Our installers keep asking for a way to join two duplex LC patch cables at a wall plate or patch panel that takes keystone modules. So I want a female-to-female LC duplex coupler that fits a keystone opening. Plan on 200,000 a year. It should cost us no more than $1.50 to make. The face in the plate has to match white or black plates, while the colour round the fibre ports shows the fibre type, and I don't want every combination sitting in stock.

The panel fixes some sizes. The visible face is 14.5 x 16.0 mm, within 0.2. The opening is 14.7 mm wide, with its catching edges 19.3 mm apart. It catches the module 7.9 mm behind the face and stops it going forward at 9.8 mm. Stay within 35 mm long, 20 wide and 25 high. The ports follow IEC 61754-20, for single-mode and multimode. I want at most 0.3 dB lost per joint, still true after 500 matings. Someone will shove a plug or yank a cable with 40 N at either end, and nothing may come loose. It goes in and out from behind the panel without tools, and a finger frees it with under 30 N. Use is indoors, sometimes damp, -25 to +70 °C, and plastics must be UL 94 V-0.

We have turning and milling, a press shop, moulding, die casting, plating, welding and an assembly hall, and we buy optical parts and ceramics outside. The moulders won't promise walls under 0.9 mm in unfilled resin, or 0.8 mm in glass-filled.

# The design

## What the cables and the panel ask

There are four load cases: 40 N pushing or pulling along the fibres, at the front or the rear plug. The panel's catches must hold the module against a push on the front plug or a pull on the rear one. The other two cases press it against the panel's forward stop.

The optical demand is much finer. A single-mode core is about 9 µm across, so moulded plastic can't set the alignment.

## Width is the scarce thing

Two LC ports at 6.25 mm pitch, each nominally 4.73 mm wide, with outer walls of 0.96 mm, make a body 6.25 + 4.73 + 1.92 = 12.9 mm wide. The keystone face is 14.5 mm. That leaves 0.8 mm a side for a frame wall, the play and whatever holds the two together. Most choices below follow from this.

## The options weighed

| Question | Chosen | Alternative | Why it loses |
|---|---|---|---|
| One body or two | Adapter in a separate frame | Panel latch moulded on the adapter | Every colour pair becomes stock. In the adapter's stiff resin the latch needs about four times the force, some 160 N at the finger against 30 |
| Aligning the ferrules | Split zirconia sleeve | Split bronze sleeve | Cheaper, but softer, so 500 matings put the loss at risk |
| Holding adapter to frame | Thin steel clip | Moulded hooks | Our thinnest hook, 0.8 to 0.9 mm, leaves no play in the 0.8 mm beside the adapter |
| Closing the adapter | Ultrasonic weld | Screws or glue | Side walls of 0.96 mm take no screw. Glue adds curing time and can reach the sleeves |

## Lining up the fibres

The adapter is two halves, whose mouths stand 15 mm either side of the plane where the ferrules touch. Each half carries two holder tubes, moulded in one with it; separate turned holders would add four pieces and work against the cost aim.

A bought sleeve, 1.62 mm outside and 6.8 mm long, lies inside each facing pair of tubes. It grips the 1.25 mm ferrules elastically. Its seat is 1.75 mm, so it floats 0.13 mm across and about 0.3 mm along, and moulding errors don't reach the fibres. A 1.4 mm mouth passes the ferrule but keeps the sleeve in.

Below each port a stepped keyway admits the plug one way up. Its ramp bends the plug's latch until the ears drop into windows, whose shoulders stand 9.95 mm from the optical plane.

## Holding the adapter in the frame

The clip is 0.2 mm strip in a recess 0.15 mm deep, over the top and both sides of the front half. On the housing it measures 13.0 mm across, in a bore of 13.1 mm, so it can't climb out.

Two tabs flare to 14.5 mm. Grooves 13.5 mm wide fold them on the way in, and they spring out into nests in the frame. As a leaf slides through, the worst bending is about 0.31 mm at 4.8 mm from its root: 1.5 x 193,000 x 0.2 x 0.31 / 4.8² = 780 MPa. That calls for 301 in a hard temper, which yields near 1,000 MPa.

In use each tab is a strut under 20 N. Free to splay, its 0.8 mm offset would give 20 x 0.8 / 0.018 = 890 MPa at the root. The nests' outer walls stop that.

Side stops on the housing, 15.0 mm wide, meet ledges in the frame and take forward loads. They sit off centre in height, so the adapter enters one way up only.

## The panel latch

A fixed ridge 1.8 mm deep hooks the panel's lower edge. Above, a leaf carries a catch that overlaps the upper edge by at least 0.8 mm. It must drop up to 0.9 mm to clear, and a bumper stops it at about 1.3 mm.

With a rigid root, the leaf (7.25 mm from catch to root, about 1.25 thick and in effect 11 wide) needs 3 x 2,400 x 1.79 x 0.9 / 7.25³ = 30 N. The 1.2 mm roof below gives too, so I expect about 15 N at the catch, still to be tested. That is 15 x 7.25 / 3.4 = 32 MPa at the root, but a finger 4 mm from it makes 40 x 4 / 3.4 = 47 MPa, before the notch effect of the 0.3 mm fillet. PC-ABS yields near 55 MPa, so a longer latch must lower this.

When 40 N pulls the module rearward, the latch takes about half. Its catch sits 1.1 mm above the leaf's middle, so with a rigid root it dips 20 x 1.1 x 7.25² / (2 x 2,400 x 1.79) = 0.13 mm, out of 0.8. The roof's give adds to that.

## Walls thinner than we can mould

The frame's side walls end at 0.6 to 0.7 mm and the holder tubes at 0.6 mm. Both are below what our moulders promise, so we mould them thicker and cut. The frame's bore is moulded 12.2 x 9.3 mm, which leaves walls of about 1.06 mm, and one broach stroke opens it to 13.1 x 9.6. The sleeve seats are moulded smaller and drilled. The channels at the port mouths are milled after moulding; their 0.15 mm corners need a 0.3 mm cutter that reaches 2.4 mm, and its life in glass-filled resin is still to be tested. Nylon flows into thinner walls, but it swells and softens in damp air, which neither the latch nor the tubes can accept.

## Pieces, materials and processes

| Piece | Count | Material | Process | What it asks of the shape |
|---|---|---|---|---|
| Frame | 1 | PC-ABS V-0 | Injection moulding, then broaching | Slots, ribs and bore drawn along the fibres; a slide behind each catch; 0.5° draft; thick places cored |
| Front housing | 1 | PBT-GF30 V-0 | Injection moulding, then drilling and milling | Opens along the fibres; two splits for windows and recess; 0.2° taper in the ports |
| Rear housing | 1 | PBT-GF30 V-0 | The same | As the front half but without the recess, and with notches for the front half's pegs |
| Split sleeve | 2 | Zirconia | Bought | Room to float |
| Spring clip | 1 | 301 stainless | Progressive stamping, tumbling | Inside bends of 0.8 mm, four thicknesses; windows round the tabs |
| End cap | 2 | Opaque V-0 plastic | Bought | Stands out 2 mm at most |

At 200,000 a year the moulds and the progressive die are spread thin.

## Closing the adapter

The rear half's spigot overlaps the front half's lip by 0.2 mm a side, over 0.6 mm of depth. That melts into a seam about 38 mm long, or 23 mm². Of the four cable loads, only a pull on the rear plug draws it apart: 40 / 23 = 1.7 MPa. A groove past the joint takes the flash. It is 0.3 mm deep, because 0.6 mm would thin the front half's port floors to 0.5 mm. In section the flash is 0.2 x 0.8 - 0.2² / 2 = 0.14 mm², and the groove has 0.3 x 0.1 + 0.8 x 0.2 = 0.19 mm² free. Two pegs on the front half line the halves up 1.2 mm before the joint touches.

## Order of assembly

1. Stand the front half with its joint face up and drop in the sleeves.
2. Set the rear half on between the pegs and weld, with a fixture backing the lip and the horn on the rear stops.
3. Check sleeve float and loss.
4. Press on the clip, tab tips toward the stops.
5. Push the adapter into a frame of the ordered colour, from behind, until both tabs click, and cap both ends.

## Check against the brief

- **Face 14.5 x 16.0 within 0.2:** met as drawn, not shown for mouldings. Draft makes it 14.33 x 15.91 at the front, which leaves the moulding only 0.03 mm in width, and 14.5 x 16.1 at the shoulder. The nose must be drawn slightly wider, for which the 14.7 mm opening has 0.2 mm to spare.
- **Panel fit:** to be tested in panels. The ridges catch at 7.9 mm and the shoulder stops at 9.8 mm, as asked, but with no play between them: the tolerances of frame and panel have to be added up, and the catches moved forward to suit. In height, 19.24 mm goes between edges 19.3 mm apart.
- **Envelope 35 x 20 x 25:** met, at 30.0 x 17.4 x 21.9 mm.
- **LC ports:** drawn to the standard's layout; to be tested with gauges.
- **0.3 dB and 500 matings:** to be tested.
- **40 N at either end:** not met at +70 °C by the sum below, and still to be tested. The tightest place is the frame's wall under each tab tip: 20 / (0.2 x 2.3) = 43 MPa, not far below the yield of PC-ABS. At +70 °C the yield falls to about that or less, so the tips need a larger bearing area.
- **Finger release under 30 N:** missed by the sum below, and still to be tested. The 15 N holds at the catch. Behind the panel's edge a finger presses at most 4.9 mm from the root, where it takes 15 x 2 x 7.25³ / (4.9² x (3 x 7.25 - 4.9)) = 28 N, and more further back: 40 N at 4 mm, and the middle of a fingertip comes nearer the root still. The latch's root must move rearward; how far has to be worked out against the catch's dip under a cable's pull, which grows with a longer leaf.
- **No tools, from behind:** met for fitting, as the catch's ramp rises 1.6 mm in 2 mm and asks a thumb for at most 30 x 1.6 / 2 = 24 N plus friction; removal depends on the release force above.
- **Colours combined late:** met; white or black frames and adapters in each fibre type's colour are stocked apart, and the last step joins them.
- **-25 to +70 °C and damp:** to be tested.
- **V-0:** to be tested. Both resins are V-0 grades, but the rating depends on wall thickness, and some walls here are only 0.4 to 0.6 mm. The grades must be listed V-0 that thin, or the walls must grow.
- **$1.50:** not costed. Moulded-in tubes, welding and a stamped clip serve it; broaching, drilling, milling and the caps work against it.
- **200,000 a year:** not shown. It means 800,000 seats to drill and as many channels to mill, whose cycle times have to be worked out, and the cost with them.

Trade-offs, and misses that stay open:

- The adapter has 0.4 mm of end play in the frame, which the clip needs in order to snap.
- Pressed to the bumper by a finger 4 mm from its root, the latch sees 40 x 1.3 / 0.9 x 4 / 3.4 = 68 MPa there, above the yield of PC-ABS. The longer latch must bring that below yield.
- The channels at the port mouths leave about 0.4 mm of side wall, and 0.55 mm between the ports, for 2.4 mm, the front half's port floors are 0.8 mm over the joint groove, and its port walls come down to about 0.76 mm under the clip's recess. First mouldings must prove all three. Our moulders promise only 0.8 mm, so the channels are milled after moulding; the port floors just reach it, and the walls under the recess don't.
- Open ports have no seal or shutter. Invisible laser light from a live cable can leave one into an eye, so each end ships with a bought, opaque push-in cap of V-0 plastic, standing out 2 mm at most, which makes 34 mm in all. It stays in whenever the ports are empty, and its price counts toward the $1.50.
- A welded adapter can't be repaired.

The model that follows shows the coupler in use, with its caps off. It doesn't yet have the longer latch, the catches moved forward, the wider nose or the larger tab tips, and that holds up its release. Can you accept 0.76 mm under the clip's recess, for which I see no cheap cure? If not, the recess must be milled after moulding, as the channels are.

design.py (build123d, millimetres) builds the pieces and their assembly, and ends with product, the parts list, where each made piece names the folder of its shop programs. Its other words: bodies: what moves as one, the first standing still; joins: how the copies of a body hold; flexible: thin and springy; order: each copy with the way it comes from, and how far; show: about six seconds of the product at work; stands: false if it is held, hung or bolted down; mounted: what a wall, door or bench holds; limbs: a latch, tab or flap that bends as part of its piece; yearly: how many are made in a year; spec: the ratings, loads, sizes and flows of such a product; tools: tool points with their payload; tolerances: datums, sizes and fits that matter, by piece.

FILE: design.py
"""LC duplex fibre keystone coupler: a welded LC adapter, clipped into a keystone frame."""
from math import radians, tan

from build123d import *


DRAFT = 0.5
LEAN = tan(radians(DRAFT))
LONG_EDGE_R, EDGE_R, SMALL_R, LEAD_IN = 0.35, 0.3, 0.15, 0.2

# Frame: x from its face rearward, z from the underside of the nose
NOSE_W, NOSE_H, NOSE_L = 14.5, 16, 9.8  # keystone face
SHOULDER_W, SHOULDER_H, FRAME_L = 17.2, 16.7, 20
FOOT_X, KNEE_Z = 12.4, 16  # ends of the sloping rear edge
BORE_W, BORE_H, BORE_Z = 13.1, 9.6, 8.1  # SC simplex cut-out
# The standards leave side walls of 0.7, and this shop fills PC-ABS from 0.9: the bore is moulded smaller and broached
CORE_W, CORE_H = 12.2, 9.3
HOLLOW_W, GUIDE_W, GUIDE_PLAY = 14.2, 15.2, 0.2  # the hollow behind the bore, and its grooves for the adapter's stops
ENTRY_W, ENTRY_L = 13.7, 1  # funnel at the rear of the bore
WALL = 1.2  # roof and floor
FRONT_WALL, RIB_T, RIB_YS = 0.9, 1.3, (-4.8, -1.6, 1.6, 4.8)  # thick enough to fill
NOTCH_H, NOTCH_L = 7.6, 3.1
SLOT_H, SLOT_L, SLOT_R = 3.4, 10.7, 0.2
# The tabs snap into the nests with the clip at either end of its recess
NEST_W, NEST_H, NEST_X = 14.9, 3.3, 11.2  # nests in the slots' ends, whose outer walls keep the tabs from splaying
TAB_WAY_W, TAB_WAY_H = 13.5, 3.1  # grooves through which the tabs reach them
LATCH_TOP, LATCH_UNDER = 19.2, 18  # keystone: 19.3 between the panel's catching edges
LATCH_TIP_X, LATCH_ROOT_X, LATCH_TIP_H = 5, 15, 0.5
LATCH_TIP_W, LATCH_ROOT_W, LEG_T, LEG_R = 7.1, 12.6, 1.1, 0.55
CATCH_X, CATCH_LAND, CATCH_H = 7.9, 0.9, 0.9
BUMPER_X, BUMPER_W = 7.6, 2
NAIL_W, NAIL_X, NAIL_Z = 5.2, 6.6, 19  # finger-nail pocket in the ramp, its floor raised to fill
RIDGE_W, RIDGE_H, RIDGE_LAND, RIDGE_FOOT = 12.6, 1.8, 0.7, 2.4

# Housing halves: x from the optical plane to the mouth, z from the fibre axes
HALF_L, BODY_W, BODY_H, BODY_R, BODY_TOP = 15, 12.9, 9.45, 0.4, 3.3
BODY_BOTTOM, BODY_MID = BODY_TOP - BODY_H, BODY_TOP - BODY_H / 2
RELIEF_R, RELIEF_Z = 2, -3.05
PARTING_Z = -4.6  # where the clip's recess and the stops begin
STOP_W, STOP_H, STOP_L = 15, 7.3, 1.8  # off centre in height, so that the adapter enters the frame one way up only
PITCH, PORT, PORT_R, PORT_TAPER = 6.25, 4.73, 0.3, 0.2  # LC adapter, IEC 61754-20
PORT_YS = (-PITCH / 2, PITCH / 2)
MOUTH_W, MOUTH_L = 4.85, 2
NECK_W, KEY_W, EARS_W = 3.5, 2.7, 4.6  # LC keyways, IEC 61754-20
RAIL_Z, EARS_Z, KEY_Z = -3, -4.35, -5.35
SHOULDER_X, SHOULDER_Z = 9.95, -4  # LC catch, IEC 61754-20
WINDOW_L, WINDOW_W, FLOOR_X, KEY_END = 2.4, 1.05, 1.1, 1.6
CHANNEL_W, CHANNEL_H = 5.7, 1.1
CHANNEL_L = 2.4  # the channels are milled after moulding: they leave side walls of 0.4
TUBE_D, TUBE_X, TUBE_MOUTH_D = 2.97, 4, 1.4  # LC sleeve holder, IEC 61754-20
# The standard leaves tube walls of 0.6, and this shop fills PBT from 0.8: the sleeve's seat is moulded smaller and drilled
SEAT_D, SEAT_X, SEAT_CONE = 1.75, 3.5, 0.1
LIP_T, LIP_L, GROOVE_W, GROOVE_DEEP, JOINT_R = 0.8, 0.7, 0.8, 0.3, 1  # shear joint, welded over 0.6 of depth; the groove leaves port floors of 0.8
MELT, FLASH_SIDE, FLASH_END = 0.2, 0.3, 0.2
PEG_W, PEG_H, PEG_L, PEG_PLAY = 0.9, 2.4, 2, 0.04  # two pegs line the halves up 1.2 before the joint touches
PEG_YS = (-(BODY_W + PEG_W) / 2, (BODY_W + PEG_W) / 2)
MARK_DEEP, MARK_L, MARK_H, MARK_SPAN, MARK_D, MARK_Z = 0.05, 3, 0.4, 12, 1.1, -5.35  # ejector marks
RECESS_X, RECESS_DEEP = 11.6, 0.15  # the frame's bore leaves the clip too little room to climb out

SLEEVE_D, FERRULE_D, SLEEVE_L, SLIT = 1.62, 1.25, 6.8, 0.2  # LC split sleeve

# Clip: x from its front edge rearward, z from the underside of its bridge
STRIP_T, CLIP_R, CORNER_R, LEG_H = 0.2, 0.8, 0.4, 7.6
CLIP_L, CLIP_INSIDE = 9.6, 12.5  # the legs' ends stand closer than the recess is wide, and grip it
OPENING_X, OPENING_L, TAB_GAP, GAP_R = 1, 7.6, 0.45, 0.2
TAB_X, TAB_W, TAB_L, TAB_R, TAB_ANGLE = 1.3, 2.7, 5.8, 1.6, 7.5  # the tabs stay within the keystone's width
TIP_L, TIP_R, TIP_ANGLE = 0.6, 1.6, 8
TAB_Z = BODY_MID - BODY_TOP + RECESS_DEEP

# Places in the frame: the stops lie on its ledge, and the clip against the front of its recess
PROUD = 0.7
OPTICAL_X, AXIS_Z = HALF_L - PROUD, BORE_Z - BODY_MID
LEDGE_X, STOP_Z = OPTICAL_X - STOP_L, AXIS_Z + PARTING_Z
CLIP_X, CLIP_Z = OPTICAL_X - RECESS_X, AXIS_Z + BODY_TOP - RECESS_DEEP


def tapered(width, low, high, start, end, taper=DRAFT, r=SMALL_R, ys=(0,)):
    """Rounded bars along x, true to size at start, that narrow toward end (or widen, if taper is negative)."""
    with BuildPart() as bars:
        with BuildSketch(Plane.YZ.offset(start)), Locations([(y, (low + high) / 2) for y in ys]):
            RectangleRounded(width, high - low, r)
        extrude(amount=end - start, taper=taper)
    return bars.part


def frame_shell():
    """The nose, of keystone width where it sits in the panel, and the shoulder that stops it there."""
    lean = LEAN * NOSE_L / 2
    with BuildPart() as nose:
        add(tapered(NOSE_W - 2 * LEAN * NOSE_L, lean, NOSE_H - lean, 0, NOSE_L + WALL, -DRAFT, LONG_EDGE_R))
        fillet(nose.faces().sort_by(Axis.X)[0].edges(), EDGE_R)
    with BuildPart() as shell:
        add(tapered(SHOULDER_W, -lean, SHOULDER_H, NOSE_L, FRAME_L, -DRAFT, LONG_EDGE_R))
        split(bisect_by=Plane((FOOT_X, 0, 0), z_dir=(-KNEE_Z, 0, FRAME_L - FOOT_X)))
        ends = shell.faces().filter_by(GeomType.PLANE).filter_by(lambda face: abs(face.normal_at().X) > 0.5)
        fillet(ends.edges(), EDGE_R)
        add(nose.part)
    return shell.part


def latch():
    """A tapered leaf with a ramped catch, on a block at the rear of the roof."""
    under = LATCH_UNDER - LEAN * (LATCH_ROOT_X - LATCH_TIP_X)
    sunk, crest = SHOULDER_H - WALL / 2, LATCH_TOP + CATCH_H
    with BuildPart() as leaf:
        with BuildSketch(Plane.XZ) as profile:
            Polygon((LATCH_TIP_X, LATCH_UNDER), (LATCH_ROOT_X, under), (LATCH_ROOT_X, sunk), (FRAME_L, sunk),
                    (FRAME_L, LATCH_TOP), (CATCH_X, LATCH_TOP), (CATCH_X, crest), (CATCH_X - CATCH_LAND, crest),
                    (LATCH_TIP_X, LATCH_UNDER + LATCH_TIP_H), align=None)
            fillet(profile.vertices().sort_by_distance((LATCH_ROOT_X, under))[0], EDGE_R)
        extrude(amount=LATCH_ROOT_W, both=True)
        with BuildSketch():
            side = [(LATCH_TIP_X, LATCH_TIP_W / 2), (LATCH_ROOT_X, LATCH_ROOT_W / 2),
                    (FRAME_L, LATCH_ROOT_W / 2 + LEAN * (FRAME_L - LATCH_ROOT_X))]
            Polygon(*[(x, -y) for x, y in side], *side[::-1], align=None)
        extrude(amount=crest, mode=Mode.INTERSECT)
        # the upper edges are rounded; the catching face stays sharp
        upper = leaf.edges().filter_by(lambda edge: edge.bounding_box().max.Z > LATCH_UNDER + LATCH_TIP_H / 2)
        fillet([edge for edge in upper if round(edge.center().X, 2) not in (CATCH_X, LATCH_ROOT_X)], SMALL_R)
        with Locations((NAIL_X, 0, NAIL_Z)):
            Box(NAIL_X, NAIL_W, 2 * CATCH_H, align=(Align.MAX, Align.CENTER, Align.MIN), mode=Mode.SUBTRACT)
    return leaf.part


def frame_inside():
    """The bore as moulded, the pockets between the ribs, and the hollow behind the ledge."""
    with BuildPart() as room:
        add(tapered(CORE_W, WALL, NOSE_H - WALL, 0, LEDGE_X, -DRAFT))
        split(bisect_by=Plane.YZ.offset(FRONT_WALL))
        # the ribs under the adapter stand over it too
        add(tapered(RIB_T, 0, NOSE_H, 0, LEDGE_X, ys=RIB_YS), mode=Mode.SUBTRACT)
        add(tapered(CORE_W, BORE_Z - CORE_H / 2, BORE_Z + CORE_H / 2, 0, LEDGE_X, -DRAFT))
        add(tapered(HOLLOW_W, -WALL, SHOULDER_H - WALL, LEDGE_X, FRAME_L, -DRAFT, EDGE_R))
        add(tapered(GUIDE_W, STOP_Z - GUIDE_PLAY, STOP_Z + STOP_H + GUIDE_PLAY, LEDGE_X, FRAME_L, -DRAFT, EDGE_R))
        add(tapered(TAB_WAY_W, BORE_Z - TAB_WAY_H / 2, BORE_Z + TAB_WAY_H / 2, NEST_X, LEDGE_X, -DRAFT))
        add(tapered(ENTRY_W, BORE_Z - BORE_H / 2 - ENTRY_L, BORE_Z + BORE_H / 2 + ENTRY_L, LEDGE_X, LEDGE_X - ENTRY_L, 45, ENTRY_L + SMALL_R))
    return room.part


def frame_moulding():
    with BuildPart() as frame:
        add(frame_shell())
        # side slots for the clip's tabs
        with BuildSketch(Plane.XZ) as slot:
            side = [(-WALL, NOTCH_H / 2 + LEAN * (NOTCH_L + WALL)), (NOTCH_L, NOTCH_H / 2),
                    (NOTCH_L, SLOT_H / 2 + LEAN * (SLOT_L - NOTCH_L)), (SLOT_L, SLOT_H / 2)]
            Polygon(*[(x, BORE_Z - h) for x, h in side], *[(x, BORE_Z + h) for x, h in side[::-1]], align=None)
            fillet(slot.vertices().filter_by_position(Axis.X, 0, FRAME_L), EDGE_R)
        extrude(amount=SHOULDER_W, both=True, mode=Mode.SUBTRACT)
        fillet(frame.edges(Select.NEW), SLOT_R)
        add(tapered(NEST_W, BORE_Z - NEST_H / 2, BORE_Z + NEST_H / 2, SLOT_L - EDGE_R, NEST_X), mode=Mode.SUBTRACT)
        add(latch())
        # the gap under the latch runs on through its block, and leaves three legs
        span = (LATCH_ROOT_W - LEG_T) / 2
        add(tapered(span - LEG_T, SHOULDER_H, LATCH_UNDER - LEAN * (NOSE_L - LATCH_TIP_X), NOSE_L, FRAME_L,
                    r=LEG_R, ys=(-span / 2, span / 2)), mode=Mode.SUBTRACT)
        # a bumper under the catch takes a finger's excess force off the latch's root
        add(tapered(BUMPER_W, NOSE_H - WALL / 2, SHOULDER_H + LEAN * WALL, NOSE_L + WALL, BUMPER_X))
        # fixed ridge
        with BuildSketch(Plane.XZ):
            Polygon((CATCH_X - RIDGE_FOOT, 0), (CATCH_X - RIDGE_LAND, -RIDGE_H), (CATCH_X, -RIDGE_H),
                    (CATCH_X, WALL / 2), (CATCH_X - RIDGE_FOOT, WALL / 2), align=None)
        extrude(amount=RIDGE_W / 2, both=True)
        add(frame_inside(), mode=Mode.SUBTRACT)
        # the sill under the adapter is eased
        add(tapered(BORE_W - LEAD_IN / 2, BORE_Z - BORE_H / 2 - LEAD_IN, BORE_Z, 0, 1.5 * LEAD_IN, 45, 2 * LEAD_IN), mode=Mode.SUBTRACT)
    return frame.part


def make_frame():
    with BuildPart() as frame:
        add(frame_moulding())
        # the broached bore, without draft
        with BuildSketch(Plane.YZ), Locations((0, BORE_Z)):
            RectangleRounded(BORE_W, BORE_H, SMALL_R)
        extrude(amount=LEDGE_X, mode=Mode.SUBTRACT)
    return frame.part


def body_section(inset, r):
    """The housing's outline across the fibres, drafted up and down from the parting line."""
    with BuildSketch() as section:
        side = [(BODY_W / 2 - inset - LEAN * abs(z - PARTING_Z), z) for z in (BODY_BOTTOM, PARTING_Z, BODY_TOP - inset)]
        Polygon(*side, *[(-y, z) for y, z in side[::-1]], align=None)
        rows = section.vertices().group_by(Axis.Y)
        fillet(rows[0] + rows[-1], r)
    return section.sketch


def ports():
    """Two LC ports with their keyways."""
    with BuildPart() as room:
        add(tapered(PORT, -PORT / 2, PORT / 2, HALF_L, FLOOR_X, PORT_TAPER, PORT_R, PORT_YS))
        add(tapered(MOUTH_W, -PORT / 2, PORT / 2 - CHANNEL_H / 2, HALF_L, HALF_L - MOUTH_L, PORT_TAPER, PORT_R, PORT_YS))
        add(tapered(NECK_W, SHOULDER_Z + EDGE_R, 0, HALF_L, FLOOR_X, PORT_TAPER, ys=PORT_YS))
        add(tapered(KEY_W, KEY_Z, 0, HALF_L, KEY_END, PORT_TAPER, ys=PORT_YS))
        add(tapered(CHANNEL_W, PORT / 2 - CHANNEL_H, PORT / 2, HALF_L, HALF_L - CHANNEL_L, PORT_TAPER, ys=PORT_YS))
        add(tapered(PORT + 2 * LEAD_IN, -PORT / 2 - LEAD_IN, PORT / 2 - CHANNEL_H / 2, HALF_L, HALF_L - 1.5 * LEAD_IN,
                    45, PORT_R + LEAD_IN, PORT_YS))
        # a ramp bends the plug's latch until its ears pass the shoulder, and runs on level over the windows
        window_end = SHOULDER_X - WINDOW_L
        with BuildSketch([Plane.XZ.offset(y) for y in PORT_YS]):
            Polygon((window_end, SHOULDER_Z), (SHOULDER_X, SHOULDER_Z), (HALF_L, EARS_Z), (HALF_L, RAIL_Z), (window_end, RAIL_Z), align=None)
        extrude(amount=EARS_W / 2, both=True)
        # the wall behind the windows is cored out
        add(tapered(EARS_W, SHOULDER_Z, RAIL_Z - LEAD_IN, window_end, KEY_END, ys=PORT_YS))
    return room.part


def relief():
    """Room for the plugs' levers."""
    with BuildPart() as room:
        with BuildSketch(Plane.XZ), Locations((HALF_L - RELIEF_R, RELIEF_Z)):
            RectangleRounded(BODY_H, BODY_H, RELIEF_R, align=(Align.MIN, Align.MAX))
        extrude(amount=BODY_W, both=True)
    return room.part


def windows():
    # Four windows in the keyway wall, whose outer ends catch the plugs' ears
    with BuildPart() as room:
        with BuildSketch(Plane.XY.offset(SHOULDER_Z)), Locations([(SHOULDER_X - WINDOW_L / 2, y) for y in PORT_YS]):
            with GridLocations(0, EARS_W - WINDOW_W, 1, 2):
                Rectangle(WINDOW_L, WINDOW_W)
        extrude(amount=BODY_BOTTOM - SHOULDER_Z, taper=-DRAFT)
    return room.part


def holder_tube():
    # The tube on a port's floor
    tip = TUBE_D / 2 - LEAN * (TUBE_X - FLOOR_X)
    with BuildPart() as tube:
        with BuildSketch():
            Polygon((FLOOR_X, 0), (TUBE_X, 0), (TUBE_X, tip - SMALL_R), (TUBE_X - SMALL_R, tip), (FLOOR_X, TUBE_D / 2), align=None)
        revolve(axis=Axis.X)
    return tube.part


def holder_bore():
    # The sleeve's seat, the lip that keeps it in, and the funnel for the ferrule
    mouth, seat = TUBE_MOUTH_D / 2, SEAT_D / 2
    with BuildPart() as bore:
        with BuildSketch():
            Polygon((0, 0), (TUBE_X, 0), (TUBE_X, mouth + LEAD_IN), (TUBE_X - LEAD_IN, mouth), (SEAT_X + SEAT_CONE, mouth),
                    (SEAT_X, seat), (EDGE_R, seat), (0, seat + EDGE_R), align=None)
        revolve(axis=Axis.X)
    return bore.part


def joint_block(inset, start, end, taper):
    # A block whose wall is one of the lip's, tongue's or groove's
    return tapered(BODY_W - 2 * inset, BODY_BOTTOM + inset, BODY_TOP - inset, start, end, taper, max(JOINT_R - inset, SMALL_R))


def housing_half(start):
    with BuildPart() as half:
        with BuildSketch(Plane.YZ.offset(start)):
            add(body_section(0, BODY_R))
        extrude(amount=HALF_L - start)
        fillet(half.faces().sort_by(Axis.X)[-1].edges(), SMALL_R)
        # side stops
        with BuildSketch(Plane.XY.offset(PARTING_Z)):
            RectangleRounded(2 * STOP_L, STOP_W, SMALL_R)
        extrude(amount=STOP_H, taper=DRAFT)
        split(bisect_by=Plane.YZ.offset(start))
        for room in (ports(), relief(), windows()):
            add(room, mode=Mode.SUBTRACT)
        with Locations([(0, y) for y in PORT_YS]):
            add(holder_tube())
            add(holder_bore(), mode=Mode.SUBTRACT)
        # ejector marks
        with BuildSketch(Plane.YZ.offset(HALF_L)):
            with Locations([(y, (PORT / 2 + BODY_TOP - SMALL_R) / 2) for y in PORT_YS]):
                Rectangle(MARK_L, MARK_H)
            with Locations((0, -CHANNEL_H / 2)):
                Rectangle(2 * MARK_H, MARK_L)
                with GridLocations(MARK_SPAN, 0, 2, 1):
                    Rectangle(MARK_H, MARK_L)
        extrude(amount=-MARK_DEEP, mode=Mode.SUBTRACT)
        with BuildSketch(Plane.YZ.offset(HALF_L - RELIEF_R - MARK_DEEP)), Locations((0, MARK_Z)):
            Circle(MARK_D / 2)
        extrude(amount=EDGE_R, mode=Mode.SUBTRACT)
    return half.part


def make_front_housing():
    with BuildPart() as recess:
        with BuildSketch(Plane.XY.offset(PARTING_Z)), Locations(((STOP_L + RECESS_X) / 2, 0)):
            RectangleRounded(RECESS_X - STOP_L, 2 * BODY_W, EDGE_R)
        extrude(amount=BODY_H, taper=-DRAFT)
        with BuildSketch(Plane.YZ):
            add(body_section(RECESS_DEEP, CLIP_R))
        extrude(amount=HALF_L, mode=Mode.SUBTRACT)
    # a lip stands round the rear half's spigot, and its inner wall runs on into the groove
    with BuildPart() as socket:
        add(joint_block(LIP_T, GROOVE_DEEP, -LIP_L, -DRAFT))
        add(joint_block(LIP_T + GROOVE_W, GROOVE_DEEP, 0, DRAFT), mode=Mode.SUBTRACT)
    with BuildPart() as pegs:
        add(tapered(PEG_W, -PEG_H / 2, PEG_H / 2, -LIP_L, -LIP_L - PEG_L, r=LEAD_IN + SMALL_R, ys=PEG_YS))
        chamfer(pegs.edges().group_by(Axis.X)[0], EDGE_R)
    with BuildPart() as housing:
        add(housing_half(-LIP_L))
        add(recess.part, mode=Mode.SUBTRACT)  # for the clip, on the top and both sides
        add(socket.part, mode=Mode.SUBTRACT)
        add(pegs.part)
    return housing.part


def peg_notches():
    # The pegs slide along the rear half's sides, through its stops
    with BuildPart() as room:
        add(tapered(STOP_W + 2 * PEG_PLAY, -PEG_H / 2 - PEG_PLAY, PEG_H / 2 + PEG_PLAY, LIP_L, STOP_L, r=PEG_PLAY))
        with BuildSketch(Plane.YZ):
            add(body_section(0, BODY_R))
        extrude(amount=STOP_L, mode=Mode.SUBTRACT)
    return room.part


def make_rear_housing():
    # Spigot and tongue are drawn as moulded: they overlap the lip by what the weld melts
    tip = FLASH_END - GROOVE_DEEP
    with BuildPart() as rebate:
        with BuildSketch(Plane.YZ.offset(tip)):
            Rectangle(2 * STOP_W, 2 * BODY_H)
        extrude(amount=LIP_L - tip)
        add(joint_block(LIP_T - MELT, LIP_L, tip, DRAFT), mode=Mode.SUBTRACT)
        add(joint_block(LIP_T + GROOVE_W - FLASH_SIDE, 0, tip, -DRAFT))
    with BuildPart() as housing:
        add(housing_half(tip))
        add(rebate.part, mode=Mode.SUBTRACT)
        chamfer(housing.faces().sort_by(Axis.X)[0].outer_wire().edges(), MELT)
        add(peg_notches(), mode=Mode.SUBTRACT)
    return housing.part


def make_sleeve():
    # As sold, its bore is a few microns under the ferrule, which it grips
    with BuildPart() as sleeve:
        with BuildSketch(Plane.YZ):
            Circle(SLEEVE_D / 2)
            Circle(FERRULE_D / 2, mode=Mode.SUBTRACT)
            Rectangle(SLIT, SLEEVE_D, align=(Align.CENTER, Align.MIN), mode=Mode.SUBTRACT)
        extrude(amount=SLEEVE_L / 2, both=True)
    return sleeve.part

def clip_tab():
    """A spring tab: it flares from its leg, and its tip turns in again."""
    with BuildPart() as tab:
        with BuildSketch(Plane.XY.offset(TAB_Z)):
            with BuildLine():
                flare = JernArc((TAB_X, (CLIP_INSIDE + STRIP_T) / 2), (1, 0), TAB_R + STRIP_T / 2, TAB_ANGLE)
                leaf = PolarLine(flare @ 1, TAB_L, TAB_ANGLE)
                knee = JernArc(leaf @ 1, leaf % 1, TIP_R + STRIP_T / 2, -TIP_ANGLE)
                PolarLine(knee @ 1, TIP_L, TAB_ANGLE - TIP_ANGLE)
            trace(line_width=STRIP_T)
        extrude(amount=TAB_W / 2, both=True)
        fillet(tab.faces().sort_by(Axis.X)[-1].edges().sort_by(SortBy.LENGTH)[:2], GAP_R)
    return tab.part

def make_clip():
    with BuildPart() as clip:
        with BuildSketch(Plane.YZ), Locations((0, -LEG_H)):
            RectangleRounded(CLIP_INSIDE + 2 * STRIP_T, 2 * (LEG_H + STRIP_T), CLIP_R + STRIP_T)
            RectangleRounded(CLIP_INSIDE, 2 * LEG_H, CLIP_R, mode=Mode.SUBTRACT)
        extrude(amount=CLIP_L)
        split(bisect_by=Plane.XY.offset(-LEG_H))
        fillet(clip.edges().group_by(Axis.Z)[0].filter_by(Axis.Y), CORNER_R)
        with BuildSketch(Plane.XZ) as opening, Locations((OPENING_X, TAB_Z)):
            Rectangle(OPENING_L, TAB_W + 2 * TAB_GAP, align=(Align.MIN, Align.CENTER))
            Rectangle(2 * (TAB_X - OPENING_X), TAB_W, mode=Mode.SUBTRACT)
            columns = opening.vertices().group_by(Axis.X)
            fillet(columns[0] + columns[-1], GAP_R)
        extrude(amount=CLIP_INSIDE, both=True, mode=Mode.SUBTRACT)
        tab = clip_tab()
        add([tab, tab.mirror(Plane.XZ)])
    return clip.part


if __name__ == "__main__":
    sleeve = make_sleeve()
    assembly = Compound(children=[
        Location((0, 0, RIDGE_H)) * make_frame(),  # Frame-1
        Location((OPTICAL_X, 0, RIDGE_H + AXIS_Z), (0, 0, 180)) * make_front_housing(),  # Front housing-1
        Location((OPTICAL_X, 0, RIDGE_H + AXIS_Z)) * make_rear_housing(),  # Rear housing-1
        *[Location((OPTICAL_X, y, RIDGE_H + AXIS_Z)) * sleeve for y in PORT_YS],  # Split sleeve
        Location((CLIP_X, 0, RIDGE_H + CLIP_Z)) * make_clip(),  # Spring clip-1
    ])

LATCH_PRESS = 10  # degrees to the bumper; 7 take the catch under the panel's edge
LEAF_END = LATCH_ROOT_X - EDGE_R
product = {
    "name": "LC duplex fibre keystone coupler",
    "yearly": 200000,
    "pieces": {
        "Frame": {"folder": "frame", "material": "PC-ABS V0", "finish": "white plastic"},
        "Front housing": {"folder": "front_housing", "material": "PBT-GF30 V0", "finish": "#bdbca8 plastic"},
        "Rear housing": {"folder": "rear_housing", "material": "PBT-GF30 V0", "finish": "#bdbca8 plastic"},
        "Split sleeve": {"bought": "LC zirconia split sleeve 1.25 x 1.62 x 6.8", "material": "zirconia ceramic",
                         "finish": "white ceramic", "grams": 0.03},
        "Spring clip": {"folder": "spring_clip", "material": "stainless spring steel 301", "finish": "stainless steel",
                        "flexible": True},
    },
    "bodies": {"coupler": ["Frame-1"]},
    "joins": [["Rear housing-1", "Front housing-1", "weld"],  # ultrasonic: a fixture backs the lip, the horn bears on the rear stops
              ["Spring clip-1", "Front housing-1", "clamp"],
              ["Spring clip-1", "Frame-1", "snap"]],  # its two tabs fold 0.5 to go in, and when pinched to come out
    "limbs": [{"name": "latch", "of": "Frame-1", "range": [0, LATCH_PRESS], "axis": [0, -1, 0],
               "at": [LEAF_END, 0, RIDGE_H + (LATCH_TOP + LATCH_UNDER) / 2],
               "box": [[0, -NOSE_W / 2, (SHOULDER_H + LATCH_UNDER) / 2], [LEAF_END, NOSE_W / 2, LATCH_TOP + 2 * CATCH_H]]}],
    "order": [
        {"put": ["Frame-1"]},
        {"group": "adapter", "steps": [
            {"put": ["Front housing-1"]},
            {"put": ["Split sleeve-1", "Split sleeve-2"], "from": [1, 0, 0], "travel": 8},
            {"put": ["Rear housing-1"], "from": [1, 0, 0], "travel": 8},
            {"put": ["Spring clip-1"], "from": [0, 0, 1], "travel": 10}]},
        {"put": ["@adapter"], "from": [1, 0, 0], "travel": 25},
    ],
    "show": [{"move": {"latch": LATCH_PRESS}, "seconds": 2}, {"move": {"latch": 0}, "seconds": 0.5},
             {"move": {"latch": LATCH_PRESS}, "seconds": 2}, {"move": {"latch": 0}, "seconds": 1.5}],
    # the lengths that set the adapter's end play: ledge to nest, and stop to the recess's front
    "tolerances": {
        "Frame": {"datums": [[LEDGE_X, HOLLOW_W / 2, BORE_Z]], "features": [{"at": [NEST_X, HOLLOW_W / 2, BORE_Z], "place": 0.07}]},
        "Front housing": {"datums": [[STOP_L, HOLLOW_W / 2, PARTING_Z + EDGE_R]],
                          "features": [{"at": [RECESS_X, (BODY_W - RECESS_DEEP) / 2, PARTING_Z + EDGE_R], "place": 0.07}]}},
    "stands": False,
    "mounted": ["Frame-1"],
    "spec": {
        "size": [None, 17, 22], "celsius": [-25, 70],
        # a duplex plug pushed home, or its cable pulled, at either end
        "loads": [{"on": half, "newtons": 40, "way": [way, 0, 0]} for half in ("Front housing-1", "Rear housing-1") for way in (1, -1)],
        "mates": [["Frame-1", "keystone jack"], ["Front housing-1", "LC adapter"], ["Rear housing-1", "LC adapter"]],
        # with the latch pressed, the coupler is tilted about its fixed ridge before it is drawn out
        "swap": {"pull": [1, 0, 0], "grip": "Rear housing-1", "release": "latch", "tools": False},
    },
}
